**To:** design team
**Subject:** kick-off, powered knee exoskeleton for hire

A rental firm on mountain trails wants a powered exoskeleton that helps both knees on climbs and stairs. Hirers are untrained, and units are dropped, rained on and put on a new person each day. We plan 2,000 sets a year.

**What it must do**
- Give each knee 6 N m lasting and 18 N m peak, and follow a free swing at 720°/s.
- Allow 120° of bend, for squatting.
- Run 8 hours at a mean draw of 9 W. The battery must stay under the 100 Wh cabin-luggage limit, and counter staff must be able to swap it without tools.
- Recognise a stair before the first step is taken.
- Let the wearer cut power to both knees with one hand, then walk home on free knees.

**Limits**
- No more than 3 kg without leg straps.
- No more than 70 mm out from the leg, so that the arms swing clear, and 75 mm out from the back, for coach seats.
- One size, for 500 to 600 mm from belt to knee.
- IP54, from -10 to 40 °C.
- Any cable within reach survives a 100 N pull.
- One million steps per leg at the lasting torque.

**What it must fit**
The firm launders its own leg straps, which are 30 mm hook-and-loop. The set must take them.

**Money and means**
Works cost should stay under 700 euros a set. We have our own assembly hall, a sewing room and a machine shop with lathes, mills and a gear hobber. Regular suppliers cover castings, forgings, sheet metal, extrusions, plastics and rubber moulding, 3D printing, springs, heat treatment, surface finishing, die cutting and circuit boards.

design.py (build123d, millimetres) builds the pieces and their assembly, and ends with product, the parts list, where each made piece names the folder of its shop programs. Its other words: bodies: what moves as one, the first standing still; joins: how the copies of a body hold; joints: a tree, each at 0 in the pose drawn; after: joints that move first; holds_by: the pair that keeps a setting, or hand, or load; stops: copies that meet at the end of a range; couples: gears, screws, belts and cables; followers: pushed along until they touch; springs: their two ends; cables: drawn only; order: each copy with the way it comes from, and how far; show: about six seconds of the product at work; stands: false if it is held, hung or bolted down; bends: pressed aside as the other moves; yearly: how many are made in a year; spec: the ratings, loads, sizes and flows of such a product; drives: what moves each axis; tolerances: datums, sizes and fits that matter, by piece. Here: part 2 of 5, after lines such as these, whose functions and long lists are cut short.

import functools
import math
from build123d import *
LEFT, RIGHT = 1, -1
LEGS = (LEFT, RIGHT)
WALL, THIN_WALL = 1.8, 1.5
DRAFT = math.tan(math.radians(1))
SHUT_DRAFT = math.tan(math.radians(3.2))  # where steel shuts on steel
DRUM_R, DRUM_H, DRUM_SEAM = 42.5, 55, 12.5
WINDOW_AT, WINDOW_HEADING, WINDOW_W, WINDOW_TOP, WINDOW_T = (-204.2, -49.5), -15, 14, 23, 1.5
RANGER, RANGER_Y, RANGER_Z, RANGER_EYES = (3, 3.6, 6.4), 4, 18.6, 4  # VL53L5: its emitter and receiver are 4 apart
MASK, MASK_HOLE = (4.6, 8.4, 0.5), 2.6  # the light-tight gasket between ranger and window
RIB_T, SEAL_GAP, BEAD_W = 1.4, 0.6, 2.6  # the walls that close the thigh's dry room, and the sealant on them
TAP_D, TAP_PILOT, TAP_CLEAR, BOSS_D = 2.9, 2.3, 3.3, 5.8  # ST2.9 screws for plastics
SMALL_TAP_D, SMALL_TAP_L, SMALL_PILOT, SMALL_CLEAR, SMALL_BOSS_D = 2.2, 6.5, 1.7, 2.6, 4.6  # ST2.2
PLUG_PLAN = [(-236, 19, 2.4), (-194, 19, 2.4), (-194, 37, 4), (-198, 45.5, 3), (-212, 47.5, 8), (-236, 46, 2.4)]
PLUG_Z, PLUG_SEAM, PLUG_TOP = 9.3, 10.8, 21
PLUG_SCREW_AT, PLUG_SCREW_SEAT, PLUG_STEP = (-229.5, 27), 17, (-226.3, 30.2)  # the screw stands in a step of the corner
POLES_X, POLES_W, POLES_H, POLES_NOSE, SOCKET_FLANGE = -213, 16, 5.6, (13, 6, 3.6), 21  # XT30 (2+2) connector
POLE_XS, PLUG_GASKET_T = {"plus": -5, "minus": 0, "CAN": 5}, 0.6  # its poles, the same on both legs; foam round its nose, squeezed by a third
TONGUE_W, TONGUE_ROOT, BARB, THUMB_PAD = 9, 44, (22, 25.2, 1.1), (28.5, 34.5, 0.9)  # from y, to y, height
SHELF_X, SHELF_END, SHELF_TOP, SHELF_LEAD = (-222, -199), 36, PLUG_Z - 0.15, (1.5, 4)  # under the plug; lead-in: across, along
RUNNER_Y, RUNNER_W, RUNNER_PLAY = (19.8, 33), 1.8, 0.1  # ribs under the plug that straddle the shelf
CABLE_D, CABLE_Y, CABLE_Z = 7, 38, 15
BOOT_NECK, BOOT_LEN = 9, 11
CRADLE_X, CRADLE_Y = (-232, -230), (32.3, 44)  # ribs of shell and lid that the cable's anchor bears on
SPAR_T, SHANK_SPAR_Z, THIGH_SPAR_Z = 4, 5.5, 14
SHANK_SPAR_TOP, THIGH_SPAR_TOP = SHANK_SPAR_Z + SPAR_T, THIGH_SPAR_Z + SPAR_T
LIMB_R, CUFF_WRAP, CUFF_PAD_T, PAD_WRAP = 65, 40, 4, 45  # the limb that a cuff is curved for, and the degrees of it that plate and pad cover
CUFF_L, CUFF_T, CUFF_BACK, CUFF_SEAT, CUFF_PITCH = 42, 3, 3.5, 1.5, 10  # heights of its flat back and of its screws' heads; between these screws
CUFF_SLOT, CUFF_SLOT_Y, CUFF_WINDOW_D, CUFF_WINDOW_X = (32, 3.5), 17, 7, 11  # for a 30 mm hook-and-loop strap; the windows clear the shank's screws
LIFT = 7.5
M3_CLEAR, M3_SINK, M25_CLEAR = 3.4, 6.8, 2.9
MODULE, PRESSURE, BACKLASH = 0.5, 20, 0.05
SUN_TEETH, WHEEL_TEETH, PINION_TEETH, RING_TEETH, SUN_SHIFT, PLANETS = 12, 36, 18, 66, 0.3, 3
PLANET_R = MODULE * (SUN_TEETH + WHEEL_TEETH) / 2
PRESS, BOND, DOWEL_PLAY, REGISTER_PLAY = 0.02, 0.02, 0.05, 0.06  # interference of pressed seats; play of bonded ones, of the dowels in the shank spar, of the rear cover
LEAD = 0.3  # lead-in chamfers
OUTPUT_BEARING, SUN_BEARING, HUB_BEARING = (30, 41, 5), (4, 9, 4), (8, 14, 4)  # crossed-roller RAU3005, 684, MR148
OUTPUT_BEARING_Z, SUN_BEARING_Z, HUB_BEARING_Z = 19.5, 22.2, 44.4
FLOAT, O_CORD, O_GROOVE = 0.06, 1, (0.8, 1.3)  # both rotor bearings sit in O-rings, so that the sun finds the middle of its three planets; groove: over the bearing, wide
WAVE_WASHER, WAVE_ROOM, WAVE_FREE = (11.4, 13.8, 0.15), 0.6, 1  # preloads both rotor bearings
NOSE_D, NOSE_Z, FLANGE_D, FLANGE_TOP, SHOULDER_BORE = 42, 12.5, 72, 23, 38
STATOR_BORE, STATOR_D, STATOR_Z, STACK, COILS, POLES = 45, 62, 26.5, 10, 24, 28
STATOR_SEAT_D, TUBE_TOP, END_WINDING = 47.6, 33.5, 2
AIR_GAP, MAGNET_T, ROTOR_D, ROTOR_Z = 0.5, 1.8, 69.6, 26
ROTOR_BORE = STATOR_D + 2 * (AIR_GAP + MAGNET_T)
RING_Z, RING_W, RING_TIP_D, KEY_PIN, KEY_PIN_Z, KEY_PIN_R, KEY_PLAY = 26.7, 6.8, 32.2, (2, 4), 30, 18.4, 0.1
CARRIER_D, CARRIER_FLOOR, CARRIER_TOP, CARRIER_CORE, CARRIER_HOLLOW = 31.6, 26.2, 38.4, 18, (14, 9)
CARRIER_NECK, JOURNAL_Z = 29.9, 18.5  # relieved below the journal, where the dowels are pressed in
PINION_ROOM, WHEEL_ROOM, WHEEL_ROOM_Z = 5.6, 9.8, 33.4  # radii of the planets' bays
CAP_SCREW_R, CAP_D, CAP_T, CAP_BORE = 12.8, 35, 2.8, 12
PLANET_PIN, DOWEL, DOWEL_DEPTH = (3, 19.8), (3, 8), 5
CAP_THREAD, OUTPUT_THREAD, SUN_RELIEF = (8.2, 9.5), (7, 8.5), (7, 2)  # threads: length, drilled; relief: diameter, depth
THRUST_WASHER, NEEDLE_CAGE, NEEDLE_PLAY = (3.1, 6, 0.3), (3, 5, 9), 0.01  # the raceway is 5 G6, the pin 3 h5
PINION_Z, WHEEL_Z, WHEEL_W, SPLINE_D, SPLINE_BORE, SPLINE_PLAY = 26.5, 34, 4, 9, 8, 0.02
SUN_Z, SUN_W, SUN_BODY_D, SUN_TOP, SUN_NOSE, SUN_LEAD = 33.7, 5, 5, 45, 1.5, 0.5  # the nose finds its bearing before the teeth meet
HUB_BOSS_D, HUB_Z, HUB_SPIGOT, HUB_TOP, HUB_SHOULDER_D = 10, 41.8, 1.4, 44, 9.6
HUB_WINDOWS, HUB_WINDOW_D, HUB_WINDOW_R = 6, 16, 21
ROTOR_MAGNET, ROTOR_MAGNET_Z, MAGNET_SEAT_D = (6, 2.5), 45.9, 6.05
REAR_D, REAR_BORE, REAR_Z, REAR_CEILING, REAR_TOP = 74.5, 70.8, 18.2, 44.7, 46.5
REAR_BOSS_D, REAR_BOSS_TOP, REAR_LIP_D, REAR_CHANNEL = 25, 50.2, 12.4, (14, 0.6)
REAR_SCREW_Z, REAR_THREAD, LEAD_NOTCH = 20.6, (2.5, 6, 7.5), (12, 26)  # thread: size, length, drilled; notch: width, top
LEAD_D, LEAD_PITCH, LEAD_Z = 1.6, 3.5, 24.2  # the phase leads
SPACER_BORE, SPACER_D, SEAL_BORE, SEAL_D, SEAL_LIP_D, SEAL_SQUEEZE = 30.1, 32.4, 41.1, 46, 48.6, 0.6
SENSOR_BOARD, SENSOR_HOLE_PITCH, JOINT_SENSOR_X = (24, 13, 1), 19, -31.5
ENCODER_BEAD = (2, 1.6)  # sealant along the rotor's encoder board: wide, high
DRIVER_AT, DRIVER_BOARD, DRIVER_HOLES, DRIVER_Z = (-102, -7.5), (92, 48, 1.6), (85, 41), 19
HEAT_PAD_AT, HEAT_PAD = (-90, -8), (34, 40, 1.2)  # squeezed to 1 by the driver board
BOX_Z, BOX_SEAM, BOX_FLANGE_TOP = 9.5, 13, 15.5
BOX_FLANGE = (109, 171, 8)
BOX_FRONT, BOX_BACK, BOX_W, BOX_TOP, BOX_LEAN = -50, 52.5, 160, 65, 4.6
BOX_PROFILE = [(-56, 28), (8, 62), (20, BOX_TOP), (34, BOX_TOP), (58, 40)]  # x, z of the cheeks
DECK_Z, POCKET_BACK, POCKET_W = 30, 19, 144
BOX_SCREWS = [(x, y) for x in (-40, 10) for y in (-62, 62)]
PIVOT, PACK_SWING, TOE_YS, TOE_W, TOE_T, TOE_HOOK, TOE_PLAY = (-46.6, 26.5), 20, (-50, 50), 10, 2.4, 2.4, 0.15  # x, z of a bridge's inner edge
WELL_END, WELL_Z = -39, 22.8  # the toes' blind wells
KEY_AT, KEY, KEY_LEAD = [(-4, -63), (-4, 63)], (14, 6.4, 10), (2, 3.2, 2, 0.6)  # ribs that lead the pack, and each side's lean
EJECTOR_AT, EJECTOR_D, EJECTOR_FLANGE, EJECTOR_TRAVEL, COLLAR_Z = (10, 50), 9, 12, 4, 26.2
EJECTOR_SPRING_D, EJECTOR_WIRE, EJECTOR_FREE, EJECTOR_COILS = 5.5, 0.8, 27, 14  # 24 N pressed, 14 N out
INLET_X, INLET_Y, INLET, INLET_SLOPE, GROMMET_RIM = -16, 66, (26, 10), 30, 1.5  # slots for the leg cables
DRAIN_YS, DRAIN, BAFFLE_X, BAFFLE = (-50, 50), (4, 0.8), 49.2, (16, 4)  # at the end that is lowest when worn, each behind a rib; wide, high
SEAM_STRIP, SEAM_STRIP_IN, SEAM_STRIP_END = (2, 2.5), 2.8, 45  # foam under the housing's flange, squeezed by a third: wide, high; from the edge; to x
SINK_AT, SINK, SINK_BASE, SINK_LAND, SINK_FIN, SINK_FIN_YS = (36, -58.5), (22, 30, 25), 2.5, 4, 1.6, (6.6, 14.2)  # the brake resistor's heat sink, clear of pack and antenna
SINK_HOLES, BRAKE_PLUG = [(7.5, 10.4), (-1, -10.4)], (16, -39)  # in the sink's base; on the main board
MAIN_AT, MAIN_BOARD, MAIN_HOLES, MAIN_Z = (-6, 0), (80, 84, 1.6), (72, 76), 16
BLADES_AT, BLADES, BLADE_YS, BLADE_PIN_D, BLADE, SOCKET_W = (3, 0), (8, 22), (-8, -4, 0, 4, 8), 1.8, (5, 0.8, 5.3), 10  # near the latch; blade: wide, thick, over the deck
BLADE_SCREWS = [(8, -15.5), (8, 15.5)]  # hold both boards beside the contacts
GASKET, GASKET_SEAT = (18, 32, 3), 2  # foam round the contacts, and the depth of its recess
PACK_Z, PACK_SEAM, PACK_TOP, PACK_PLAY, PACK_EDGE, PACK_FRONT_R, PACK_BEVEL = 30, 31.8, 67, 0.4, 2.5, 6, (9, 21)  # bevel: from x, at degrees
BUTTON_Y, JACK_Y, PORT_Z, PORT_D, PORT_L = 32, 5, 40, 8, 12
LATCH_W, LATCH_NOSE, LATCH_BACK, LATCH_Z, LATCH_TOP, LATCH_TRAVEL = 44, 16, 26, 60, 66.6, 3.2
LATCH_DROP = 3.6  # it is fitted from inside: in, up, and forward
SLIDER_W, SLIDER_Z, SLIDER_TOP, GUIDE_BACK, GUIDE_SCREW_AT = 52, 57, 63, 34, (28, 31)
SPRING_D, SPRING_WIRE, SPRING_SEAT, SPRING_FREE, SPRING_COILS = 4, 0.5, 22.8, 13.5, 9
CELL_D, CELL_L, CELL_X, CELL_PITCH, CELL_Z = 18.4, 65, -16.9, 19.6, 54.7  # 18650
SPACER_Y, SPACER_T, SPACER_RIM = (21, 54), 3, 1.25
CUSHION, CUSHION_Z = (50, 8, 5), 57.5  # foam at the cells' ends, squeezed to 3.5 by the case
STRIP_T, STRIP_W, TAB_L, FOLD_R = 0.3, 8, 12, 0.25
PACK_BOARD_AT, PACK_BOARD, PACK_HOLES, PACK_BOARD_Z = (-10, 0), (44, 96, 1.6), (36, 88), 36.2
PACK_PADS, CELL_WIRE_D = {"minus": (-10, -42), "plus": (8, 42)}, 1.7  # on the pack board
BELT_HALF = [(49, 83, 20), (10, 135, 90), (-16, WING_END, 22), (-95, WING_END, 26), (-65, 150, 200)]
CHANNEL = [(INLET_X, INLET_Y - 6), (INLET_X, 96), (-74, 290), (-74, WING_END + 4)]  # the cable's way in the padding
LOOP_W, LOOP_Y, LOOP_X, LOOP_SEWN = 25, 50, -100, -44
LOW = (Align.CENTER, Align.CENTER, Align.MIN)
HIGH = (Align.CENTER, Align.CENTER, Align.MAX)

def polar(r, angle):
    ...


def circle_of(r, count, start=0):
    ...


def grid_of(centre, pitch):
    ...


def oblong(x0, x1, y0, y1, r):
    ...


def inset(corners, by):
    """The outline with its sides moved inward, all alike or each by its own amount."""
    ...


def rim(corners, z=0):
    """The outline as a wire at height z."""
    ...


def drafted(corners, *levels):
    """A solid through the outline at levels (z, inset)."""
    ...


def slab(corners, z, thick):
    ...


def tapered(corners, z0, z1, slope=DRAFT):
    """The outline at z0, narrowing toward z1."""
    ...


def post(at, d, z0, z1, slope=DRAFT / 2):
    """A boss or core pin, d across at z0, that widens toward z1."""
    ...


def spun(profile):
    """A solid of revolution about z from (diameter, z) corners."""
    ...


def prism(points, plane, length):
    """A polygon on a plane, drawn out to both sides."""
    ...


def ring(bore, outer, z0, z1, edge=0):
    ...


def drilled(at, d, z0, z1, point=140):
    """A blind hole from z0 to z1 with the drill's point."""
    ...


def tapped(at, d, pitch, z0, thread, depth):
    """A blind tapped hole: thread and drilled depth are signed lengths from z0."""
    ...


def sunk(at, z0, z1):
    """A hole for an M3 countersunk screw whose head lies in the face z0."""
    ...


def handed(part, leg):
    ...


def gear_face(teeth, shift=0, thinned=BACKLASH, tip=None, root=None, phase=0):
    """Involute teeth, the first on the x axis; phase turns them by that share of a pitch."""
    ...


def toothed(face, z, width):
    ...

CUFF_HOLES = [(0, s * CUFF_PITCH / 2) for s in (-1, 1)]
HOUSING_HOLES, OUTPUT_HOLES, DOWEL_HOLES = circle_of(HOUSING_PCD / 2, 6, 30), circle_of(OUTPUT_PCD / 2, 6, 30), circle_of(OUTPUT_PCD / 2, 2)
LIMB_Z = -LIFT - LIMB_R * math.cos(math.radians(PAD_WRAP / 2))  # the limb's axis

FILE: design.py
CUFF_WINDOWS = [(s * CUFF_WINDOW_X, 0) for s in (-1, 1)]


def cuff_section():
    """An arc round the limb with round tips, and a flat on its back for the spacers."""
    with BuildSketch() as section:
        with BuildLine() as middle:
            CenterArc((0, LIMB_Z), LIMB_R + CUFF_PAD_T + CUFF_T / 2, 90 - CUFF_WRAP / 2, CUFF_WRAP)
        SlotArc(middle.wire(), CUFF_T)
        with Locations((0, CUFF_BACK)):
            Rectangle(LIMB_R, CUFF_T, align=(Align.CENTER, Align.MIN), mode=Mode.SUBTRACT)
    return section.sketch.faces()[0]


def make_cuff_plate():  # the wearer's detachable leg strap is looped round its two bars, over the pad's flaps
    with BuildPart() as plate:
        extrude(Plane.YZ * cuff_section(), amount=CUFF_L / 2, both=True)
        with BuildSketch():
            with GridLocations(0, 2 * CUFF_SLOT_Y, 1, 2):
                SlotOverall(*CUFF_SLOT)
            with Locations(*CUFF_WINDOWS):
                Circle(CUFF_WINDOW_D / 2)
        extrude(amount=LIFT, both=True, mode=Mode.SUBTRACT)
        for at in CUFF_HOLES:
            add([sunk(at, CUFF_SEAT, CUFF_BACK), post(at, M3_SINK, CUFF_SEAT, 0, 1)], mode=Mode.SUBTRACT)
    return plate.part


WINDOW_PLAN = [(s * (WINDOW_W / 2 - (z - DRUM_SEAM) * SHUT_DRAFT), z, 0.5) for s, z in ((-1, DRUM_SEAM), (1, DRUM_SEAM), (1, WINDOW_TOP), (-1, WINDOW_TOP))]
HEAT_PAD_PLAN = oblong(-HEAT_PAD[0] / 2, HEAT_PAD[0] / 2, -HEAT_PAD[1] / 2, HEAT_PAD[1] / 2, 2)


def flat_piece(corners, thick, holes=(), hole_d=0):
    with BuildPart() as piece:
        extrude(Face(rim(corners)), amount=thick, dir=(0, 0, 1))
        if holes:
            with Locations(*holes):
                Cylinder(hole_d / 2, thick, align=LOW, mode=Mode.SUBTRACT)
    return piece.part


def make_cuff_pad():  # stuck on between the slots; it covers all metal, and stands proud of knee dish and buckle
    with BuildPart() as pad:
        with BuildSketch(Plane.YZ):
            with Locations((0, LIMB_Z)):
                Circle(LIMB_R + CUFF_PAD_T)
                Circle(LIMB_R, mode=Mode.SUBTRACT)
                Polygon((0, 0), *[polar(2 * LIMB_R, 90 + s * PAD_WRAP / 2) for s in (-1, 1)], align=None, mode=Mode.INTERSECT)
        extrude(amount=CUFF_L / 2, both=True)
    return pad.part


def make_sensor_window():
    return flat_piece(WINDOW_PLAN, WINDOW_T)


MASK_PLAN, MASK_HOLES = oblong(-MASK[1] / 2, MASK[1] / 2, -MASK[0] / 2, MASK[0] / 2, 1), [(s * RANGER_EYES / 2, 0) for s in (-1, 1)]


def make_ranger_gasket():  # black foam tape: it sticks the ranger to the window, and its bar parts emitter from receiver
    return flat_piece(MASK_PLAN, MASK[2], MASK_HOLES, MASK_HOLE)


def make_thermal_pad():
    return flat_piece(HEAT_PAD_PLAN, HEAT_PAD[2])


# ================================================================ cable plug
def plug_skin(wall=0.0):
    lean = (PLUG_TOP - PLUG_SEAM) * SHUT_DRAFT
    with BuildPart() as skin:
        add(drafted(PLUG_PLAN, (PLUG_SEAM - bool(wall), wall), (PLUG_TOP - 1.2 - wall / 2, wall + lean), (PLUG_TOP - wall, wall + lean + (0.45 if wall else 1.2))))
        add(tapered(oblong(PLUG_PLAN[0][0] - 5, PLUG_STEP[0] + wall, PLUG_PLAN[0][1] - 5, PLUG_STEP[1] + wall, 2 + wall), PLUG_TOP + 1, PLUG_SCREW_SEAT - wall), mode=Mode.SUBTRACT)
    return skin.part


def plug_openings():
    """For the contacts, the cable's boot, and a slit at each side of the latch tongue."""
    x0, front = PLUG_PLAN[0][0], PLUG_PLAN[0][1]  # the slits run on past the rectangular button, so that button and barb are one tongue
    return [
        tapered(oblong(POLES_X - POLES_W / 2 - 0.5, POLES_X + POLES_W / 2 + 0.5, front - 1.5, front + 3.5, 0.8), PLUG_SEAM - 1, PLUG_TOP - THIN_WALL, SHUT_DRAFT),
        tapered(oblong(x0 - 1.5, x0 + 3.2, CABLE_Y - BOOT_NECK / 2 - 0.4, CABLE_Y + BOOT_NECK / 2 + 0.4, 0.8), PLUG_SEAM - 1, 2 * CABLE_Z - PLUG_SEAM, SHUT_DRAFT),
        *[slab(oblong(x - 0.5, x + 0.5, front - 1, TONGUE_ROOT, 0.45), PLUG_TOP - THIN_WALL - 0.2, THIN_WALL + 0.2) for x in (POLES_X - TONGUE_W / 2 - 0.5, POLES_X + TONGUE_W / 2 + 0.5)],
    ]


def cradle(root, reach=0.0):
    """A rib from shell or lid to the cable's middle, with a half-round seat; reach takes it into the side wall."""
    with BuildPart() as rib:
        add(tapered(oblong(*CRADLE_X, CRADLE_Y[0] - reach / 2, CRADLE_Y[1] + reach, 0.5), root, CABLE_Z, DRAFT / 2))
        with Locations((CRADLE_X[0], CABLE_Y, CABLE_Z)):
            Cylinder(CABLE_D / 2, BOOT_LEN, rotation=(0, 90, 0), mode=Mode.SUBTRACT)
    return rib.part


@functools.cache
def make_plug_shell_left():
    with BuildPart() as shell:
        add(plug_skin())
        add(plug_skin(THIN_WALL), mode=Mode.SUBTRACT)
        add(cradle(PLUG_TOP - THIN_WALL, 1.8) & plug_skin())
        add([post(PLUG_SCREW_AT, SMALL_CLEAR, PLUG_SEAM, PLUG_SCREW_SEAT, 0), *plug_openings()], mode=Mode.SUBTRACT)
        add(prism([(BARB[0], PLUG_TOP), (BARB[1], PLUG_TOP), (BARB[1], PLUG_TOP + BARB[2]), (BARB[1] - 0.6, PLUG_TOP + BARB[2])], Plane.YZ.offset(POLES_X), TONGUE_W))
        add(tapered(oblong(POLES_X - 4, POLES_X + 4, *THUMB_PAD[:2], 1), PLUG_TOP, PLUG_TOP + THUMB_PAD[2], 0.2))  # rectangular release button
    return shell.part


def make_plug_shell_right():
    return handed(make_plug_shell_left(), RIGHT)


@functools.cache
def make_plug_lid_left():
    with BuildPart() as lid:
        add(drafted(PLUG_PLAN, (PLUG_Z, 0.5), (PLUG_Z + 0.5, 0.05), (PLUG_SEAM, 0)))
        add(post(PLUG_SCREW_AT, SMALL_BOSS_D, PLUG_SCREW_SEAT - THIN_WALL, PLUG_SEAM, DRAFT))
        add(post(PLUG_SCREW_AT, SMALL_PILOT, PLUG_Z, PLUG_SCREW_SEAT), mode=Mode.SUBTRACT)
        add([tapered(oblong(x - 0.6, x + 0.6, 22, 32, 0.55), PLUG_SEAM, PLUG_SEAM + 2.5) for x in (POLES_X - POLES_W / 2 - 0.7, POLES_X + POLES_W / 2 + 0.7)])  # cheeks for the contacts
        add(cradle(PLUG_SEAM))
        for edge, s in zip(SHELF_X, (-1, 1)):
            add(tapered(oblong(*sorted((edge + s * RUNNER_PLAY, edge + s * (RUNNER_PLAY + RUNNER_W))), *RUNNER_Y, 0.85), PLUG_Z, SHELF_TOP - THIN_WALL))
    return lid.part


def make_plug_lid_right():
    return handed(make_plug_lid_left(), RIGHT)


def plug_gasket_face():
    with BuildSketch() as face:
        RectangleRounded(POLES_W, POLES_H, 0.5)
        Rectangle(POLES_NOSE[0], POLES_NOSE[2], mode=Mode.SUBTRACT)
    return face.sketch.faces()[0]


def make_plug_gasket():
    with BuildPart() as gasket:
        extrude(plug_gasket_face(), amount=PLUG_GASKET_T, dir=(0, 0, 1))
    return gasket.part


# ================================================================ knee actuator
OUTPUT_TOP, HUB_BEARING_TOP = OUTPUT_BEARING_Z + OUTPUT_BEARING[2], HUB_BEARING_Z + HUB_BEARING[2]
KEY_ANGLES, REAR_SCREW_ANGLES = (60, 180, 300), (0, 120, 240)
PIN_HOLES, CAP_HOLES = circle_of(PLANET_R, PLANETS), circle_of(CAP_SCREW_R, PLANETS, 60)
PIN_Z = CARRIER_TOP + CAP_T - PLANET_PIN[1]
OUTPUT_SEAT, SUN_SEAT, HUB_SEAT, RACEWAY_D = OUTPUT_BEARING[1] + BOND, SUN_BEARING[1] + 2 * FLOAT, HUB_BEARING[1] + 2 * FLOAT, NEEDLE_CAGE[1] + NEEDLE_PLAY
# The O-rings' grooves: diameter, from z, to z.
SUN_GROOVE, HUB_GROOVE = ((od + 2 * O_GROOVE[0], z + (width - O_GROOVE[1]) / 2, z + (width + O_GROOVE[1]) / 2) for (_, od, width), z in ((SUN_BEARING, SUN_BEARING_Z), (HUB_BEARING, HUB_BEARING_Z)))
OUTPUT_JOURNAL, SUN_JOURNAL, HUB_JOURNAL = (bearing[0] - BOND for bearing in (OUTPUT_BEARING, SUN_BEARING, HUB_BEARING))  # a press would take the thin rings' play: they are bonded, or slide
# Turned outlines, as (diameter, z) from the leg side outward.
HOUSING_OUTSIDE = [(NOSE_D - 2 * LEAD - PRESS, NOSE_Z), (NOSE_D - PRESS, NOSE_Z + LEAD), (NOSE_D - PRESS, THIGH_SPAR_TOP), (FLANGE_D - REGISTER_PLAY, THIGH_SPAR_TOP), (FLANGE_D - REGISTER_PLAY, FLANGE_TOP - LEAD), (FLANGE_D - REGISTER_PLAY - 2 * LEAD, FLANGE_TOP), (STATOR_SEAT_D, FLANGE_TOP), (STATOR_SEAT_D, STATOR_Z), (STATOR_BORE - 0.04, STATOR_Z), (STATOR_BORE - 0.04, TUBE_TOP - LEAD), (STATOR_BORE - 0.04 - 2 * LEAD, TUBE_TOP)]
HOUSING_INSIDE = [(SHOULDER_BORE, NOSE_Z), (SHOULDER_BORE, OUTPUT_BEARING_Z), (OUTPUT_SEAT, OUTPUT_BEARING_Z), (OUTPUT_SEAT, TUBE_TOP - LEAD), (OUTPUT_SEAT + 2 * LEAD, TUBE_TOP)]
REAR_OUTSIDE = [(REAR_D, REAR_Z), (REAR_D, REAR_TOP - 1), (REAR_D - 2, REAR_TOP), (REAR_BOSS_D, REAR_TOP), (REAR_BOSS_D, REAR_BOSS_TOP)]
REAR_INSIDE = [(FLANGE_D + 2 * LEAD, REAR_Z), (FLANGE_D, REAR_Z + LEAD), (FLANGE_D, FLANGE_TOP - LEAD), (REAR_BORE, FLANGE_TOP + LEAD), (REAR_BORE, REAR_CEILING), (HUB_SEAT + 2 * LEAD, REAR_CEILING), (HUB_SEAT, REAR_CEILING + LEAD), (HUB_SEAT, HUB_BEARING_TOP + WAVE_ROOM), (REAR_LIP_D, HUB_BEARING_TOP + WAVE_ROOM), (REAR_LIP_D, REAR_BOSS_TOP)]
CARRIER_OUTSIDE = [(CARRIER_NECK - 2 * LEAD, SHANK_SPAR_TOP), (CARRIER_NECK, SHANK_SPAR_TOP + LEAD), (CARRIER_NECK, JOURNAL_Z - LEAD), (OUTPUT_JOURNAL, JOURNAL_Z), (OUTPUT_JOURNAL, OUTPUT_TOP), (CARRIER_D, OUTPUT_TOP), (CARRIER_D, CARRIER_TOP)]
HUB_OUTSIDE = [(HUB_BOSS_D, SUN_Z + SUN_W), (HUB_BOSS_D, HUB_Z), (ROTOR_BORE - 0.04 - 2 * LEAD, HUB_Z), (ROTOR_BORE - 0.04, HUB_Z + LEAD), (ROTOR_BORE - 0.04, HUB_Z + HUB_SPIGOT), (ROTOR_D, HUB_Z + HUB_SPIGOT), (ROTOR_D, HUB_TOP), (HUB_SHOULDER_D, HUB_TOP), (HUB_SHOULDER_D, HUB_BEARING_Z), (HUB_JOURNAL, HUB_BEARING_Z), (HUB_JOURNAL, HUB_BEARING_TOP - LEAD), (HUB_JOURNAL - 2 * LEAD, HUB_BEARING_TOP)]
RING_OUTSIDE = [(OUTPUT_BEARING[1] - 2 * LEAD, OUTPUT_TOP), (OUTPUT_BEARING[1], OUTPUT_TOP + LEAD), (OUTPUT_BEARING[1], RING_Z + RING_W)]
SUN_TIP_D, WHEEL_TIP_D, PINION_TIP_D = MODULE * (SUN_TEETH + 2 + 2 * SUN_SHIFT), MODULE * (WHEEL_TEETH + 2 - 2 * SUN_SHIFT), MODULE * (PINION_TEETH + 2)
SUN_FOOT = SUN_BEARING_Z - SUN_NOSE
SUN_OUTSIDE = [(SUN_JOURNAL - 2 * SUN_LEAD, SUN_FOOT), (SUN_JOURNAL, SUN_FOOT + SUN_LEAD), (SUN_JOURNAL, CARRIER_FLOOR), (SUN_BODY_D, CARRIER_FLOOR), (SUN_BODY_D, SUN_Z), (SUN_TIP_D - 2 * SUN_LEAD, SUN_Z), (SUN_TIP_D, SUN_Z + SUN_LEAD), (SUN_TIP_D, SUN_Z + SUN_W), (SUN_BODY_D + PRESS, SUN_Z + SUN_W), (SUN_BODY_D + PRESS, SUN_TOP - LEAD), (SUN_BODY_D + PRESS - 2 * LEAD, SUN_TOP)]
PINION_OUTSIDE = [(PINION_TIP_D, PINION_Z), (PINION_TIP_D, WHEEL_Z), (SPLINE_D, WHEEL_Z), (SPLINE_D, WHEEL_Z + WHEEL_W - LEAD), (SPLINE_D - 2 * LEAD, WHEEL_Z + WHEEL_W)]


def solid_turned(outside):
    return spun([(0, outside[0][1]), *outside, (0, outside[-1][1])])


def radial(angle, r, z=REAR_SCREW_Z):
    """A place round the knee axis, z pointing outward."""
    return Rot(0, 0, angle) * Pos(r, 0, z) * Rot(0, 90, 0)


def make_actuator_housing():
    with BuildPart() as housing:
        add(spun(HOUSING_OUTSIDE + HOUSING_INSIDE[::-1]))
        add([post(at, 3, THIGH_SPAR_TOP, FLANGE_TOP, 0) for at in HOUSING_HOLES], mode=Mode.SUBTRACT)
        add([radial(a, KEY_PIN_R, KEY_PIN_Z) * post((0, 0), KEY_PIN[0] + BOND, 0, KEY_PIN[1] + 1, 0) for a in KEY_ANGLES], mode=Mode.SUBTRACT)
        add([radial(a, FLANGE_D / 2) * tapped((0, 0), REAR_THREAD[0], 0.45, 0, -REAR_THREAD[1], -REAR_THREAD[2]) for a in REAR_SCREW_ANGLES], mode=Mode.SUBTRACT)
    return housing.part


SENSOR_HOLES = [(0, s * SENSOR_HOLE_PITCH / 2) for s in (-1, 1)]


def make_rear_cover():
    with BuildPart() as cover:
        add(spun(REAR_OUTSIDE + REAR_INSIDE[::-1]))
        add(post((0, 0), *HUB_GROOVE, 0), mode=Mode.SUBTRACT)
        with Locations((0, 0, REAR_BOSS_TOP)):  # room for the sensor board's parts and leads
            Box(REAR_D, *REAR_CHANNEL, align=HIGH, mode=Mode.SUBTRACT)
        with Locations((-REAR_D / 2, 0, LEAD_NOTCH[1])):  # way out for the phase leads
            Box(8, LEAD_NOTCH[0], LEAD_NOTCH[1] - REAR_Z, align=HIGH, mode=Mode.SUBTRACT)
        add([post(at, 2, REAR_CEILING, REAR_BOSS_TOP, 0) for at in SENSOR_HOLES], mode=Mode.SUBTRACT)
        add([radial(a, REAR_D / 2) * post((0, 0), M25_CLEAR, -3, 1, 0) for a in REAR_SCREW_ANGLES], mode=Mode.SUBTRACT)
    return cover.part

def make_carrier():
    with BuildPart() as carrier:
        add(solid_turned(CARRIER_OUTSIDE))
        add(post((0, 0), CARRIER_CORE, CARRIER_FLOOR, CARRIER_TOP, 0), mode=Mode.SUBTRACT)
        for at in PIN_HOLES:  # a bay for each planet, with three posts between; its pin is bonded, since a press would swell the journal
            add([post(at, 2 * PINION_ROOM, CARRIER_FLOOR, WHEEL_ROOM_Z, 0), post(at, 2 * WHEEL_ROOM, WHEEL_ROOM_Z, CARRIER_TOP, 0), drilled(at, PLANET_PIN[0] + BOND, CARRIER_FLOOR, PIN_Z - 0.8)], mode=Mode.SUBTRACT)
        add([post((0, 0), SUN_SEAT, SUN_BEARING_Z, CARRIER_FLOOR, 0), post((0, 0), *SUN_GROOVE, 0), post((0, 0), SUN_RELIEF[0], SUN_BEARING_Z - SUN_RELIEF[1], SUN_BEARING_Z, 0)], mode=Mode.SUBTRACT)
        add(post((0, 0), CARRIER_HOLLOW[0], SHANK_SPAR_TOP, SHANK_SPAR_TOP + CARRIER_HOLLOW[1], 0), mode=Mode.SUBTRACT)
        add([tapped(at, 3, 0.5, CARRIER_TOP, -CAP_THREAD[0], -CAP_THREAD[1]) for at in CAP_HOLES], mode=Mode.SUBTRACT)
        add([tapped(at, 3, 0.5, SHANK_SPAR_TOP, *OUTPUT_THREAD) for at in OUTPUT_HOLES], mode=Mode.SUBTRACT)
        add([drilled(at, DOWEL[0] - PRESS, SHANK_SPAR_TOP, SHANK_SPAR_TOP + DOWEL_DEPTH) for at in DOWEL_HOLES], mode=Mode.SUBTRACT)
    return carrier.part


def make_carrier_cap():
    top = CARRIER_TOP + CAP_T
    with BuildPart() as cap:
        add(ring(CAP_BORE, CAP_D, CARRIER_TOP, top))
        add([post(at, PLANET_PIN[0] + BOND, CARRIER_TOP, top, 0) for at in PIN_HOLES], mode=Mode.SUBTRACT)
        add([sunk(at, top, CARRIER_TOP) for at in CAP_HOLES], mode=Mode.SUBTRACT)
    return cap.part


def ring_gear_bore():
    return gear_face(RING_TEETH, thinned=-BACKLASH, tip=MODULE * (RING_TEETH / 2 + 1.25), root=RING_TIP_D / 2)


def make_ring_gear():  # bonded, and keyed by three radial pins that the stator shuts in; its skirt holds the output bearing down
    with BuildPart() as gear:
        add(solid_turned(RING_OUTSIDE))
        add([post((0, 0), SHOULDER_BORE, OUTPUT_TOP, RING_Z, 0), toothed(ring_gear_bore(), RING_Z, RING_W)], mode=Mode.SUBTRACT)
        add([radial(a, KEY_PIN_R, KEY_PIN_Z) * drilled((0, 0), KEY_PIN[0] + KEY_PLAY, KEY_PIN[1], 0, point=118) for a in KEY_ANGLES], mode=Mode.SUBTRACT)
    return gear.part


def make_planet_pinion():  # its teeth run on, cut down, as the spline that carries and times the wheel
    with BuildPart() as pinion:
        add(toothed(gear_face(PINION_TEETH, tip=PINION_TIP_D / 2 + 0.05), PINION_Z, WHEEL_Z + WHEEL_W - PINION_Z))
        add(solid_turned(PINION_OUTSIDE), mode=Mode.INTERSECT)
        add(post((0, 0), RACEWAY_D, PINION_Z, WHEEL_Z + WHEEL_W, 0), mode=Mode.SUBTRACT)
    return pinion.part


def spline_bore():  # centred by its flanks, and bonded in a fixture that times a wheel's tooth to a pinion's within 0.01
    return gear_face(PINION_TEETH, thinned=BACKLASH - SPLINE_PLAY, tip=SPLINE_D / 2 + 0.15, root=SPLINE_BORE / 2)


def make_planet_wheel():
    with BuildPart() as wheel:
        add(toothed(gear_face(WHEEL_TEETH, -SUN_SHIFT), WHEEL_Z, WHEEL_W))
        add(toothed(spline_bore(), WHEEL_Z, WHEEL_W), mode=Mode.SUBTRACT)
    return wheel.part


def make_sun_shaft():  # its upper end is knurled into the rotor hub
    with BuildPart() as teeth:
        add(toothed(gear_face(SUN_TEETH, SUN_SHIFT, tip=SUN_TIP_D / 2 + 0.02), SUN_Z, SUN_W))
        add(solid_turned(SUN_OUTSIDE), mode=Mode.INTERSECT)
    with BuildPart() as shaft:
        add(solid_turned([p for p in SUN_OUTSIDE if p[0] <= SUN_BODY_D + PRESS]))
        add(teeth.part)
    return shaft.part


def make_rotor_hub():
    with BuildPart() as hub:
        add(solid_turned(HUB_OUTSIDE))
        add([post((0, 0), SUN_BODY_D, SUN_Z, ROTOR_MAGNET_Z, 0), post((0, 0), MAGNET_SEAT_D, ROTOR_MAGNET_Z, REAR_BOSS_TOP, 0)], mode=Mode.SUBTRACT)
        add([post(at, HUB_WINDOW_D, HUB_Z, HUB_TOP, 0) for at in circle_of(HUB_WINDOW_R, HUB_WINDOWS)], mode=Mode.SUBTRACT)
    return hub.part


def make_bearing_spacer():  # picked by length, so that it holds the output bearing against the carrier's shoulder
    with BuildPart() as spacer:
        add(ring(SPACER_BORE, SPACER_D, SHANK_SPAR_TOP, OUTPUT_BEARING_Z))
    return spacer.part


SEAL_SECTION = [(SEAL_BORE, THIGH_SPAR_Z), (SEAL_D, THIGH_SPAR_Z), (SEAL_D, NOSE_Z - 0.5), (SEAL_LIP_D, SHANK_SPAR_TOP - SEAL_SQUEEZE), (SEAL_LIP_D - 1.8, SHANK_SPAR_TOP - SEAL_SQUEEZE), (NOSE_D + 1.6, NOSE_Z - 0.7), (SEAL_BORE, NOSE_Z - 0.1)]


def make_lip_seal():  # stretched over the housing's nose; its greased lip presses on the shank spar
    with BuildPart() as seal:
        add(spun(SEAL_SECTION))
    return seal.part


def make_stator_stack():
    with BuildPart() as stack:
        with BuildSketch(Plane.XY.offset(STATOR_Z)):
            Circle(STATOR_D / 2)
            Circle(STATOR_D / 2 - 1, mode=Mode.SUBTRACT)
            with PolarLocations(STATOR_D / 2, COILS, 180 / COILS):
                Rectangle(4, 1.6, mode=Mode.SUBTRACT)  # slot mouths
            with PolarLocations((STATOR_BORE + STATOR_D) / 4, COILS):
                Rectangle((STATOR_D - STATOR_BORE) / 2 - 1, 3)  # teeth
            Circle(STATOR_BORE / 2 + 1.8)
            Circle(STATOR_BORE / 2, mode=Mode.SUBTRACT)
        extrude(amount=STACK)
    return stack.part


def make_stator_winding():
    inner, outer, foot = STATOR_BORE / 2 + 2, STATOR_D / 2 - 1.3, STATOR_Z - END_WINDING
    with BuildPart() as coil:
        with BuildSketch(Plane.YZ.offset(inner)):
            with Locations((0, STATOR_Z + STACK / 2)):
                RectangleRounded(6, STACK + 2 * END_WINDING, 2)
                Rectangle(3, STACK, mode=Mode.SUBTRACT)
        extrude(amount=outer - inner)
    with BuildPart() as winding:
        add(ring(2 * inner + 2, 2 * outer - 2, foot - 0.8, foot + 0.3))  # the coils' links
        with PolarLocations(0, COILS):
            add(coil.part)
    return winding.part


def make_lead_potting():  # holds the phase leads down, clear of the rotor, and shuts their notch
    top = ROTOR_Z - 0.6
    with BuildPart() as potting:
        add(spun([(STATOR_D, FLANGE_TOP), (REAR_D, FLANGE_TOP), (REAR_D, LEAD_NOTCH[1]), (REAR_BORE, LEAD_NOTCH[1]), (REAR_BORE, top), (STATOR_D, top)]))
        with Locations((-REAR_D / 2, 0, FLANGE_TOP)):
            Box(REAR_D / 2, LEAD_NOTCH[0], STACK, align=LOW, mode=Mode.INTERSECT)
        with Locations(*[(-REAR_D / 2, k * LEAD_PITCH, LEAD_Z) for k in (-1, 0, 1)]):
            Cylinder(LEAD_D / 2, REAR_D / 2, rotation=(0, 90, 0), mode=Mode.SUBTRACT)
    return potting.part


def make_encoder_potting():  # shuts the channel under the rotor's encoder board, and with it the motor's room
    with BuildPart() as bead:
        Box(ENCODER_BEAD[0], REAR_CHANNEL[0], ENCODER_BEAD[1], align=LOW)
        fillet(bead.edges().filter_by(Axis.Y).group_by(Axis.Z)[-1].sort_by(Axis.X)[-1], ENCODER_BEAD[1] / 2)
    return bead.part


def make_o_ring(bearing):  # drawn into both the bearing and its groove
    with BuildPart() as o_ring:
        Torus((bearing[1] + O_GROOVE[0]) / 2, O_CORD / 2)
    return o_ring.part


def make_magnet_ring():
    with BuildPart() as rotor:
        with BuildSketch(Plane.XY.offset(ROTOR_Z)):
            Circle(ROTOR_BORE / 2)
            Circle(STATOR_D / 2 + AIR_GAP, mode=Mode.SUBTRACT)
            with PolarLocations(ROTOR_BORE / 2, POLES):
                Rectangle(3 * MAGNET_T, 1.2, mode=Mode.SUBTRACT)
        extrude(amount=STACK + 1)
        add(ring(ROTOR_BORE, ROTOR_D, ROTOR_Z, HUB_Z + HUB_SPIGOT))
    return rotor.part


def make_bearing_ring(size, outer):
    """One ring of a bearing; the outer one takes in the shields, and the balls or rollers that run in the inner one's groove."""
    bore, od, width = size
    split, land, e, groove = bore + 0.28 * (od - bore), od - 0.28 * (od - bore), 0.15, 0.08 * (od - bore)
    race = lambda d: [(d, width / 2 + groove), (d - 2 * groove, width / 2), (d, width / 2 - groove)]
    if not outer:
        return Part([spun([(bore + 2 * e, 0), (split, 0), *race(split)[::-1], (split, width), (bore + 2 * e, width), (bore, width - e), (bore, e)])])
    return Part([spun([(split + 0.1, 0.3), (land, 0.3), (land, 0), (od - 2 * e, 0), (od, e), (od, width - e), (od - 2 * e, width), (land, width), (land, width - 0.3), (split + 0.1, width - 0.3), *race(split + 0.1)])])


def make_wave_washer():  # three waves, WAVE_FREE high when free; it is drawn a little into what it presses on
    bore, od, thick = WAVE_WASHER
    rise, steps = (WAVE_ROOM + 0.1 - thick) / 2, [od * k / 5 for k in range(-3, 4)]
    waves = Face.make_surface_from_array_of_points([[(x, y, WAVE_ROOM / 2 - thick / 2 + rise * (x**3 - 3 * x * y * y) / (od / 2) ** 3) for x in steps] for y in steps], tol=0.001)
    with BuildPart() as washer:
        add(Solid.extrude(waves, (0, 0, thick)))
        add(ring(bore, od, -WAVE_FREE, 2 * WAVE_FREE), mode=Mode.INTERSECT)
    return washer.part


def make_gear_grease():  # teeth, needles and rollers are greased as they go in; only the bead under the ring's teeth is drawn
    return make_washer(CARRIER_D + 2, SHOULDER_BORE - 0.6, PINION_Z - OUTPUT_TOP - 0.2)


def make_needle_cage():  # its needles lie on the raceway
    bore, od, length = NEEDLE_CAGE
    with BuildPart() as cage:
        add(ring(bore + NEEDLE_PLAY, RACEWAY_D, 0, length))
        with Locations((0, 0, 1.2)):
            with PolarLocations(od / 2, 8):
                Box(0.6, 0.6, length - 2.4, align=LOW, mode=Mode.SUBTRACT)
    return cage.part


# ================================================================ battery box
def flange_plan():
    return oblong(-BOX_FLANGE[0] / 2, BOX_FLANGE[0] / 2, -BOX_FLANGE[1] / 2, BOX_FLANGE[1] / 2, BOX_FLANGE[2])


MAIN_SCREWS, PACK_SCREWS = grid_of(MAIN_AT, MAIN_HOLES) + BLADE_SCREWS, grid_of(PACK_BOARD_AT, PACK_HOLES) + BLADE_SCREWS
SINK_SCREWS = [(SINK_AT[0] + x, SINK_AT[1] + y) for x, y in SINK_HOLES]
EJECTOR_Z, EJECTOR_SPARE = COLLAR_Z - EJECTOR_TRAVEL - THIN_WALL, 0.3  # its underside; how much further it can be pressed
GUIDE_SCREWS = [(GUIDE_SCREW_AT[0], s * GUIDE_SCREW_AT[1]) for s in (-1, 1)]
INLETS = [oblong(INLET_X - INLET[1] / 2, INLET_X + INLET[1] / 2, s * INLET_Y - INLET[0] / 2, s * INLET_Y + INLET[0] / 2, 4.5) for s in (-1, 1)]
BOX_PLAN = oblong(BOX_FRONT, BOX_BACK, -BOX_W / 2, BOX_W / 2, 4)


def drains():
    return [tapered(oblong(BOX_FLANGE[0] / 2 - 4, BOX_FLANGE[0] / 2 + 1.5, y - DRAIN[0] / 2, y + DRAIN[0] / 2, 0.5), BOX_SEAM + 1, BOX_SEAM - DRAIN[1], SHUT_DRAFT) for y in DRAIN_YS]


def make_box_base():
    floor = BOX_Z + WALL
    with BuildPart() as base:
        add(drafted(flange_plan(), (BOX_Z, 0.8), (BOX_Z + 0.8, 0.1), (BOX_SEAM - 0.5, 0), (BOX_SEAM, 0.5)))
        add(drafted(flange_plan(), (floor, 2.7), (BOX_SEAM, 2.6)), mode=Mode.SUBTRACT)
        add([tapered(oblong(BAFFLE_X - RIB_T / 2, BAFFLE_X + RIB_T / 2, y - BAFFLE[0] / 2, y + BAFFLE[0] / 2, 0.55), floor, floor + BAFFLE[1]) for y in DRAIN_YS])
        for at in MAIN_SCREWS + SINK_SCREWS:
            add(post(at, SMALL_BOSS_D, MAIN_Z, floor, DRAFT))
            add(post(at, SMALL_PILOT, MAIN_Z + MAIN_BOARD[2] - SMALL_TAP_L - 0.6, MAIN_Z), mode=Mode.SUBTRACT)
        add(post(EJECTOR_AT, EJECTOR_D, EJECTOR_Z - EJECTOR_SPARE, floor, DRAFT))  # holds the ejector's spring
        add(post(EJECTOR_AT, EJECTOR_SPRING_D + 0.4, floor, EJECTOR_Z, DRAFT), mode=Mode.SUBTRACT)
        add([post(at, TAP_CLEAR, BOX_Z, floor, 0) for at in BOX_SCREWS] + [slab(slot, BOX_Z, WALL) for slot in INLETS] + drains(), mode=Mode.SUBTRACT)
    return base.part


def make_seam_strip():  # along the top and both sides as the box is worn; the lower edge drains
    with BuildPart() as strip:
        add(slab(inset(flange_plan(), SEAM_STRIP_IN), BOX_Z + WALL, SEAM_STRIP[1]))
        add([slab(inset(flange_plan(), SEAM_STRIP_IN + SEAM_STRIP[0]), BOX_Z, MAIN_Z), slab(oblong(SEAM_STRIP_END, BOX_W, -BOX_W, BOX_W, 1), BOX_Z, MAIN_Z)], mode=Mode.SUBTRACT)
    return strip.part


def round_blades(size, more=0.0, r=0.6):
    (x, y), (half_x, half_y) = BLADES_AT, (size[0] / 2 + more, size[1] / 2 + more)
    return oblong(x - half_x, x + half_x, y - half_y, y + half_y, r)


def pack_key(at, play=0.0):
    """Its lower end leans with the pack's swing."""
    plan = oblong(at[0] - KEY[0] / 2 - play, at[0] + KEY[0] / 2 + play, at[1] - KEY[1] / 2 - play, at[1] + KEY[1] / 2 + play, 1 + play)
    return drafted(plan, (DECK_Z, 0), (DECK_Z + KEY[2] + play, KEY_LEAD))


def key_core(at):
    return tapered(oblong(at[0] - KEY[0] / 2 + WALL, at[0] + KEY[0] / 2 - 2 * WALL, at[1] - KEY[1] / 2 + WALL, at[1] + KEY[1] / 2 - WALL, 1.2), DECK_Z - WALL, DECK_Z + KEY[2] / 3, 2 * SHUT_DRAFT)


def toe_well(y, wall=0.0):
    """Open to the deck behind its bridge; with a wall, the block that it lies in."""
    half = TOE_W / 2 + 0.6 + wall
    return tapered(oblong(BOX_FRONT - 5 if wall else PIVOT[0], WELL_END + wall, y - half, y + half, 0.5 + wall), DECK_Z, WELL_Z - wall)


def toe_window(y):
    """The room under a bridge."""
    return Plane.YZ.location * tapered(oblong(y - TOE_W / 2 - 0.5, y + TOE_W / 2 + 0.5, WELL_Z - 0.05, PIVOT[1] + 0.05, 0.5), BOX_FRONT - 2, PIVOT[0] + 0.6, DRAFT * 0.6)


def pocket(wall=0.0):
    """Where the pack sits, with the bevel that it rocks over, the toes' wells and the gasket's recess."""
    half, deck, swing = POCKET_W / 2 + wall + 0.4, DECK_Z - wall, math.radians(PACK_SWING)
    brow = PIVOT[0] + (DECK_Z - PIVOT[1] - wall) * math.tan(swing / 2)
    with BuildPart() as room:
        add(tapered(oblong(BOX_FRONT - 12, POCKET_BACK + wall + 0.4, -half, half, 2 + wall), BOX_TOP + 5, deck - 4, DRAFT * 0.6))
        add(prism([(brow, deck), (brow - 20, deck - 20 * math.tan(swing)), (BOX_BACK, deck - 20 * math.tan(swing)), (BOX_BACK, deck)], Plane.XZ, BOX_W), mode=Mode.SUBTRACT)
        add([toe_well(y, wall) for y in TOE_YS])
        add(tapered(round_blades(GASKET, 0.2 + wall, 2 + wall), DECK_Z, DECK_Z - GASKET_SEAT - wall))
    return room.part


@functools.cache
def box_skin(wall=0.0):
    foot, height = BOX_SEAM - bool(wall), BOX_TOP + 2 - BOX_SEAM
    with BuildPart() as box:
        add(drafted(BOX_PLAN, (foot, wall), (BOX_TOP + 2, [wall + b for b in (BOX_LEAN, height * DRAFT, BOX_LEAN, height * DRAFT)])))
        with BuildSketch(Plane.XZ) as above:
            Polygon(*[(x, z - wall * (1 if z == BOX_TOP else 1.25)) for x, z in BOX_PROFILE], (BOX_PROFILE[-1][0], 90), (BOX_PROFILE[0][0], 90), align=None)
            fillet([v for v in above.vertices() if 0 < v.X < 40], 6 - wall)
        extrude(amount=BOX_W, both=True, mode=Mode.SUBTRACT)
        if not wall:
            crown = [e for f in box.faces() if f.normal_at().Z > 0.5 for e in f.edges()]
            fillet([e for e in crown if crown.count(e) == 1], 1.4)
        add(pocket(wall), mode=Mode.SUBTRACT)
    return box.part


def box_openings():
    """The latch's slot, the contacts' window and the ejector's hole."""
    return [
        tapered(oblong(POCKET_BACK - 2, LATCH_BACK + LATCH_TRAVEL, -LATCH_W / 2 - 0.3, LATCH_W / 2 + 0.3, 0.6), LATCH_Z - LATCH_DROP - 0.2, BOX_TOP + 1, -DRAFT),
        slab(round_blades(BLADES, 0.4), DECK_Z - GASKET_SEAT - WALL, WALL),
        post(EJECTOR_AT, EJECTOR_D + 0.4, COLLAR_Z, DECK_Z),
    ]


@functools.cache
def make_box_housing():
    with BuildPart() as housing:
        add(drafted(flange_plan(), (BOX_SEAM, 1), (BOX_FLANGE_TOP - 0.7, 1.1), (BOX_FLANGE_TOP, 1.8)))
        add(box_skin())
        add(box_skin(WALL), mode=Mode.SUBTRACT)
        add([pack_key(at) for at in KEY_AT] + [post(EJECTOR_AT, EJECTOR_FLANGE + 0.4, COLLAR_Z, DECK_Z - WALL, DRAFT)])
        add([key_core(at) for at in KEY_AT] + [toe_window(y) for y in TOE_YS], mode=Mode.SUBTRACT)
        for at in BOX_SCREWS:
            add(post(at, BOSS_D, BOX_Z + WALL, DECK_Z - WALL))
            add(post(at, TAP_PILOT + 0.15, BOX_Z + WALL, DECK_Z - WALL - 2, -DRAFT / 2), mode=Mode.SUBTRACT)
        for at in GUIDE_SCREWS:
            add(post(at, SMALL_BOSS_D, SLIDER_Z, BOX_TOP - WALL))
            add(post(at, SMALL_PILOT + 0.1, SLIDER_Z, BOX_TOP - WALL, -DRAFT / 2), mode=Mode.SUBTRACT)
        add(box_openings(), mode=Mode.SUBTRACT)
    return housing.part


SLIDER_FRONT = POCKET_BACK + WALL + 0.5


def latch_hollows():
    """The spring's pocket, and those that core out the slider and the button."""
    button = LATCH_W / 2 - THIN_WALL
    pockets = [  # x from, x to, y from, y to, z from, z to
        (SLIDER_FRONT + 1.4, LATCH_BACK + LATCH_TRAVEL - 0.4, 4, SLIDER_W / 2 - THIN_WALL, SLIDER_Z, SLIDER_TOP - THIN_WALL),
        (SLIDER_FRONT + 1.6, LATCH_BACK - 1.4, 4.4, button, SLIDER_Z + 1, LATCH_TOP - THIN_WALL),
        (POCKET_BACK + 0.2, SLIDER_FRONT - 0.2, 0.7, button, LATCH_Z, LATCH_TOP - THIN_WALL),
    ]
    spring = tapered(oblong(SPRING_SEAT, GUIDE_BACK, -SPRING_D / 2 - 0.25, SPRING_D / 2 + 0.25, 0.5), SLIDER_Z, SLIDER_Z + SPRING_D + 0.4, SHUT_DRAFT)
    return [spring] + [tapered(oblong(x0, x1, *sorted((s * y0, s * y1)), 0.6), z0, z1) for x0, x1, y0, y1, z0, z1 in pockets for s in (-1, 1)]


def make_latch():  # slid back with the thumb; the pack's edge pushes its nose aside on the way in
    with BuildPart() as latch:
        add(tapered(oblong(LATCH_NOSE, LATCH_BACK, -LATCH_W / 2, LATCH_W / 2, 1.5), LATCH_Z, LATCH_TOP))
        add(prism([(LATCH_NOSE - 1, LATCH_Z), (LATCH_NOSE, LATCH_Z + 1.2), (LATCH_NOSE + LATCH_TRAVEL, LATCH_TOP), (LATCH_NOSE - 1, LATCH_TOP)], Plane.XZ, 2 * LATCH_W), mode=Mode.SUBTRACT)
        add(tapered(oblong(SLIDER_FRONT, LATCH_BACK + LATCH_TRAVEL + 1, -SLIDER_W / 2, SLIDER_W / 2, 1), SLIDER_Z, SLIDER_TOP))
        add(latch_hollows(), mode=Mode.SUBTRACT)
    return latch.part


def make_latch_guide():  # a cup, sealed to the housing, so that rain in the latch's slot stays out of the box; its back is the spring's seat
    half = GUIDE_SCREW_AT[1] + 4
    with BuildPart() as guide:
        add(slab(oblong(POCKET_BACK, GUIDE_BACK + THIN_WALL, -half - THIN_WALL, half + THIN_WALL, 2), SLIDER_Z - THIN_WALL, THIN_WALL))
        add(tapered(oblong(POCKET_BACK, GUIDE_BACK + THIN_WALL, -half - THIN_WALL, half + THIN_WALL, 2), SLIDER_Z, BOX_TOP))
        add(tapered(oblong(POCKET_BACK - 2, GUIDE_BACK, -half, half, 0.5), SLIDER_Z, BOX_TOP, -DRAFT / 2), mode=Mode.SUBTRACT)
        add(box_skin(WALL + 0.1), mode=Mode.INTERSECT)
        add([post(at, SMALL_CLEAR, SLIDER_Z - THIN_WALL, SLIDER_Z, 0) for at in GUIDE_SCREWS], mode=Mode.SUBTRACT)
    return guide.part


def make_latch_spring():
    with BuildPart() as spring:
        add(ring(SPRING_D - 2 * SPRING_WIRE, SPRING_D, 0, GUIDE_BACK - SPRING_SEAT))
    return spring.part


def make_ejector():
    with BuildPart() as ejector:
        add(solid_turned([(EJECTOR_FLANGE, EJECTOR_Z), (EJECTOR_FLANGE, EJECTOR_Z + THIN_WALL), (EJECTOR_D + 0.1, EJECTOR_Z + THIN_WALL), (EJECTOR_D - 0.1, DECK_Z - 1), (EJECTOR_D - 2, DECK_Z)]))
        add(post((0, 0), EJECTOR_SPRING_D + 0.4, DECK_Z - THIN_WALL, EJECTOR_Z, DRAFT), mode=Mode.SUBTRACT)
    return ejector.part


EJECTOR_SEATS = (BOX_Z + WALL, DECK_Z - THIN_WALL)


def make_ejector_spring():
    with BuildPart() as spring:
        add(ring(EJECTOR_SPRING_D - 2 * EJECTOR_WIRE, EJECTOR_SPRING_D, 0, EJECTOR_SEATS[1] - EJECTOR_SEATS[0]))
    return spring.part


def gasket_face():
    with BuildSketch() as face:
        RectangleRounded(*GASKET[:2], 2)
        Rectangle(*BLADES, mode=Mode.SUBTRACT)
    return face.sketch.faces()[0]


def make_contact_gasket():  # hugs the header; the pack squeezes it by a third
    with BuildPart() as gasket:
        extrude(gasket_face(), amount=GASKET[2], dir=(0, 0, 1))
    return gasket.part


PACK_PLAN = oblong(BOX_FRONT + 0.3, POCKET_BACK - PACK_PLAY, -POCKET_W / 2 + PACK_PLAY, POCKET_W / 2 - PACK_PLAY, 5)


@functools.cache
def pack_skin(wall=0.0):
    foot = PACK_SEAM - bool(wall)
    with BuildPart() as case:
        add(drafted(PACK_PLAN, (foot, wall), (PACK_TOP + 1, wall + (PACK_TOP + 1 - foot) * DRAFT)))
        with BuildSketch(Plane.XZ) as above:
            top, front, (bevel, angle) = PACK_TOP - wall, PACK_PLAN[0][0] + wall, PACK_BEVEL
            drop = lambda run, degrees: top - run * math.tan(math.radians(degrees))
            Polygon((front - 1, drop(PACK_FRONT_R - wall / 2, 45)), (front + PACK_FRONT_R - wall / 2 - 1, top), (bevel - wall / 5, top), (bevel + 20 - wall / 5, drop(20, angle)), (bevel + 20, 90), (front - 1, 90), align=None)
            fillet([v for v in above.vertices() if abs(v.Y - top) < 0.01], PACK_FRONT_R - wall)
        extrude(amount=BOX_W, both=True, mode=Mode.SUBTRACT)
        if wall < PACK_EDGE:
            crown = [e for f in case.faces() if f.normal_at().Z > 0.5 for e in f.edges()]
            fillet([e for e in crown if crown.count(e) == 1], PACK_EDGE - wall)
        add(tapered(oblong(LATCH_NOSE - 0.5 - wall * 0.8, POCKET_BACK + 5, -LATCH_W / 2 - 0.6 - wall, LATCH_W / 2 + 0.6 + wall, 1 + wall), PACK_TOP + 1, LATCH_Z - 0.2 - wall), mode=Mode.SUBTRACT)  # ledge for the latch
    return case.part


def port(y):
    """A place on the pack's upper face, z pointing outward."""
    return Pos(PACK_PLAN[0][0] + (PORT_Z - PACK_SEAM) * DRAFT, y, PORT_Z) * Rot(0, -89, 0)


def pack_ports():
    return [Pos(BOX_FRONT, y, PORT_Z) * Rot(0, 90, 0) * post((0, 0), PORT_D + 0.1, 0, 2.6, 0) for y in (BUTTON_Y, JACK_Y)]


@functools.cache
def make_pack_case():
    with BuildPart() as case:
        add(pack_skin())
        add([pack_skin(WALL), *pack_ports()], mode=Mode.SUBTRACT)
    return case.part


SPACER_FOOT = CELL_Z - CELL_D / 2 - SPACER_RIM


TOE_STEM = PIVOT[0] + (PACK_Z - PIVOT[1]) * math.tan(math.radians(PACK_SWING)) + TOE_PLAY  # its face toward the bridge


def pack_toe(y):
    hook, tip = PIVOT[1] - TOE_PLAY, PIVOT[0] - TOE_HOOK
    with BuildPart() as toe:
        add(tapered(oblong(tip, TOE_STEM + TOE_T, y - TOE_W / 2, y + TOE_W / 2, 0.8), PACK_Z, hook - TOE_T))
        add(prism([(tip - 1, hook - 0.1), (TOE_STEM, hook), (TOE_STEM, PACK_Z), (tip - 1, PACK_Z)], Plane.XZ.offset(-y), 2 * TOE_W), mode=Mode.SUBTRACT)
    return toe.part


def make_pack_floor():
    with BuildPart() as floor:
        add(drafted(PACK_PLAN, (PACK_Z, 0.5), (PACK_Z + 0.5, 0.05), (PACK_SEAM, 0)))
        with BuildPart():  # tongue for the weld
            add(tapered(inset(PACK_PLAN, WALL + 0.15), PACK_SEAM, PACK_SEAM + 2, 2 * DRAFT))
            add(tapered(inset(PACK_PLAN, WALL + 1.3), PACK_SEAM, PACK_SEAM + 2, -DRAFT), mode=Mode.SUBTRACT)
        add([pack_key(at, 1.7) for at in KEY_AT] + [pack_toe(y) for y in TOE_YS])
        add([pack_key(at, 0.2) for at in KEY_AT], mode=Mode.SUBTRACT)
        for s in (-1, 1):  # ribs under the outer cell spacers
            add(tapered(oblong(CELL_X - CELL_PITCH, CELL_X + CELL_PITCH, s * SPACER_Y[1] - 0.8, s * SPACER_Y[1] + 0.8, 0.7), PACK_SEAM, SPACER_FOOT, DRAFT * 0.7))
        for at in PACK_SCREWS:
            add(post(at, SMALL_BOSS_D, PACK_BOARD_Z, PACK_SEAM, DRAFT))
            add(post(at, SMALL_PILOT, PACK_Z + 0.8, PACK_BOARD_Z), mode=Mode.SUBTRACT)
        add(slab(round_blades((SOCKET_W, BLADES[1]), 0.2, 0.5), PACK_Z, WALL), mode=Mode.SUBTRACT)
    return floor.part


def make_cell_spacer():
    half = CELL_D / 2 + SPACER_RIM
    with BuildPart() as spacer:
        with BuildSketch():
            RectangleRounded(2 * (CELL_PITCH + half), 2 * half, half - 1)
            with GridLocations(CELL_PITCH, 0, 3, 1):
                Circle(CELL_D / 2 + 0.18, mode=Mode.SUBTRACT)
        extrude(amount=SPACER_T)
    return spacer.part


LINK_PLAN = oblong(-(CELL_PITCH + STRIP_W) / 2, (CELL_PITCH + STRIP_W) / 2, -STRIP_W / 2, STRIP_W / 2, 2)
TAB_PLAN = oblong(-STRIP_W / 2, STRIP_W / 2, -TAB_L, STRIP_W / 2, 2)
BRIDGE_LEG, BRIDGE_T = CELL_PITCH / 2, 2 * (STRIP_T + FOLD_R)  # from the cells' axis to the fold; between the cells

def make_cell_link():  # spot-welded to the cells
    return flat_piece(LINK_PLAN, STRIP_T)


def make_cell_tab():  # spot-welded to the first and the last cell
    return flat_piece(TAB_PLAN, STRIP_T)


def make_cell_bridge():  # welded flat to two cells that lie side by side, and folded shut as they are swung into line
    with BuildPart() as bridge:
        with BuildSketch(Plane.XZ):
            with Locations((BRIDGE_LEG, STRIP_T + FOLD_R)):
                Circle(FOLD_R + STRIP_T)
                Rectangle(CELL_PITCH, 2 * (FOLD_R + STRIP_T), align=(Align.MAX, Align.CENTER))
                Circle(FOLD_R, mode=Mode.SUBTRACT)
                Rectangle(CELL_PITCH, 2 * FOLD_R, align=(Align.MAX, Align.CENTER), mode=Mode.SUBTRACT)
        extrude(amount=STRIP_W, both=True)
        add(slab(oblong(-STRIP_W / 2, CELL_PITCH, -STRIP_W / 2, STRIP_W / 2, 2), 0, BRIDGE_T), mode=Mode.INTERSECT)
    return bridge.part


CUSHION_PLAN = oblong(-CUSHION[0] / 2, CUSHION[0] / 2, -CUSHION[1] / 2, CUSHION[1] / 2, 2)


def make_cell_cushion():
    return flat_piece(CUSHION_PLAN, CUSHION[2])


def board_plan(size):
    return oblong(-size[0] / 2, size[0] / 2, -size[1] / 2, size[1] / 2, 3.5)


def on_board(centre, points):
    return [(x - centre[0], y - centre[1]) for x, y in points]


BLADE_PINS = [(BLADES_AT[0], BLADES_AT[1] + y) for y in BLADE_YS]


def make_main_board():
    with BuildPart() as board:
        add(flat_piece(board_plan(MAIN_BOARD), MAIN_BOARD[2], on_board(MAIN_AT, MAIN_SCREWS), 2.7))
        with Locations(*on_board(MAIN_AT, BLADE_PINS)):
            Hole(BLADE_PIN_D / 2)
    return board.part


def make_pack_board():
    with BuildPart() as board:
        add(flat_piece(board_plan(PACK_BOARD), PACK_BOARD[2], on_board(PACK_BOARD_AT, PACK_SCREWS), 2.7))
        with Locations(*on_board(PACK_BOARD_AT, BLADE_PINS)):
            Hole(BLADE_PIN_D / 2)
        with Locations(PACK_PADS["minus"], PACK_PADS["plus"]):
            Hole(CELL_WIRE_D / 2)
    return board.part


def make_driver_board():
    return flat_piece(board_plan(DRIVER_BOARD), DRIVER_BOARD[2], grid_of((0, 0), DRIVER_HOLES), 2.7)


def make_angle_sensor_board():
    return flat_piece(board_plan(SENSOR_BOARD), SENSOR_BOARD[2], [(s * SENSOR_HOLE_PITCH / 2, 0) for s in (-1, 1)], 2.2)


# ================================================================ belt, pads and straps
BELT_PLAN = BELT_HALF + [(x, -y, r) for x, y, r in BELT_HALF[::-1]]
STIFFENER_PLAN = oblong(-52, 38, -84, 84, 8)


def belt_face(layer):
    """A layer of the belt as it is cut."""
    with BuildSketch() as face:
        add(Face(rim(STIFFENER_PLAN if layer == "stiffener" else BELT_PLAN)))
        with Locations(*BOX_SCREWS):
            Circle(5.5 if layer in ("lining", "padding") else 1.75, mode=Mode.SUBTRACT)
        if layer in ("face", "stiffener"):
            add([Face(rim(slot)) for slot in INLETS], mode=Mode.SUBTRACT)
        if layer == "padding":
            half = CABLE_D / 2 + 0.5
            for leg in LEGS:
                way = [(x + s * half, leg * y) for s in (1, -1) for x, y in CHANNEL[::s]]
                Polygon(*way[::leg], align=None, mode=Mode.SUBTRACT)
                with Locations((LOOP_SEWN + 1 - 20, leg * LOOP_Y)):
                    RectangleRounded(40, LOOP_W + 2, 2, mode=Mode.SUBTRACT)
    return face.sketch.faces()[0]
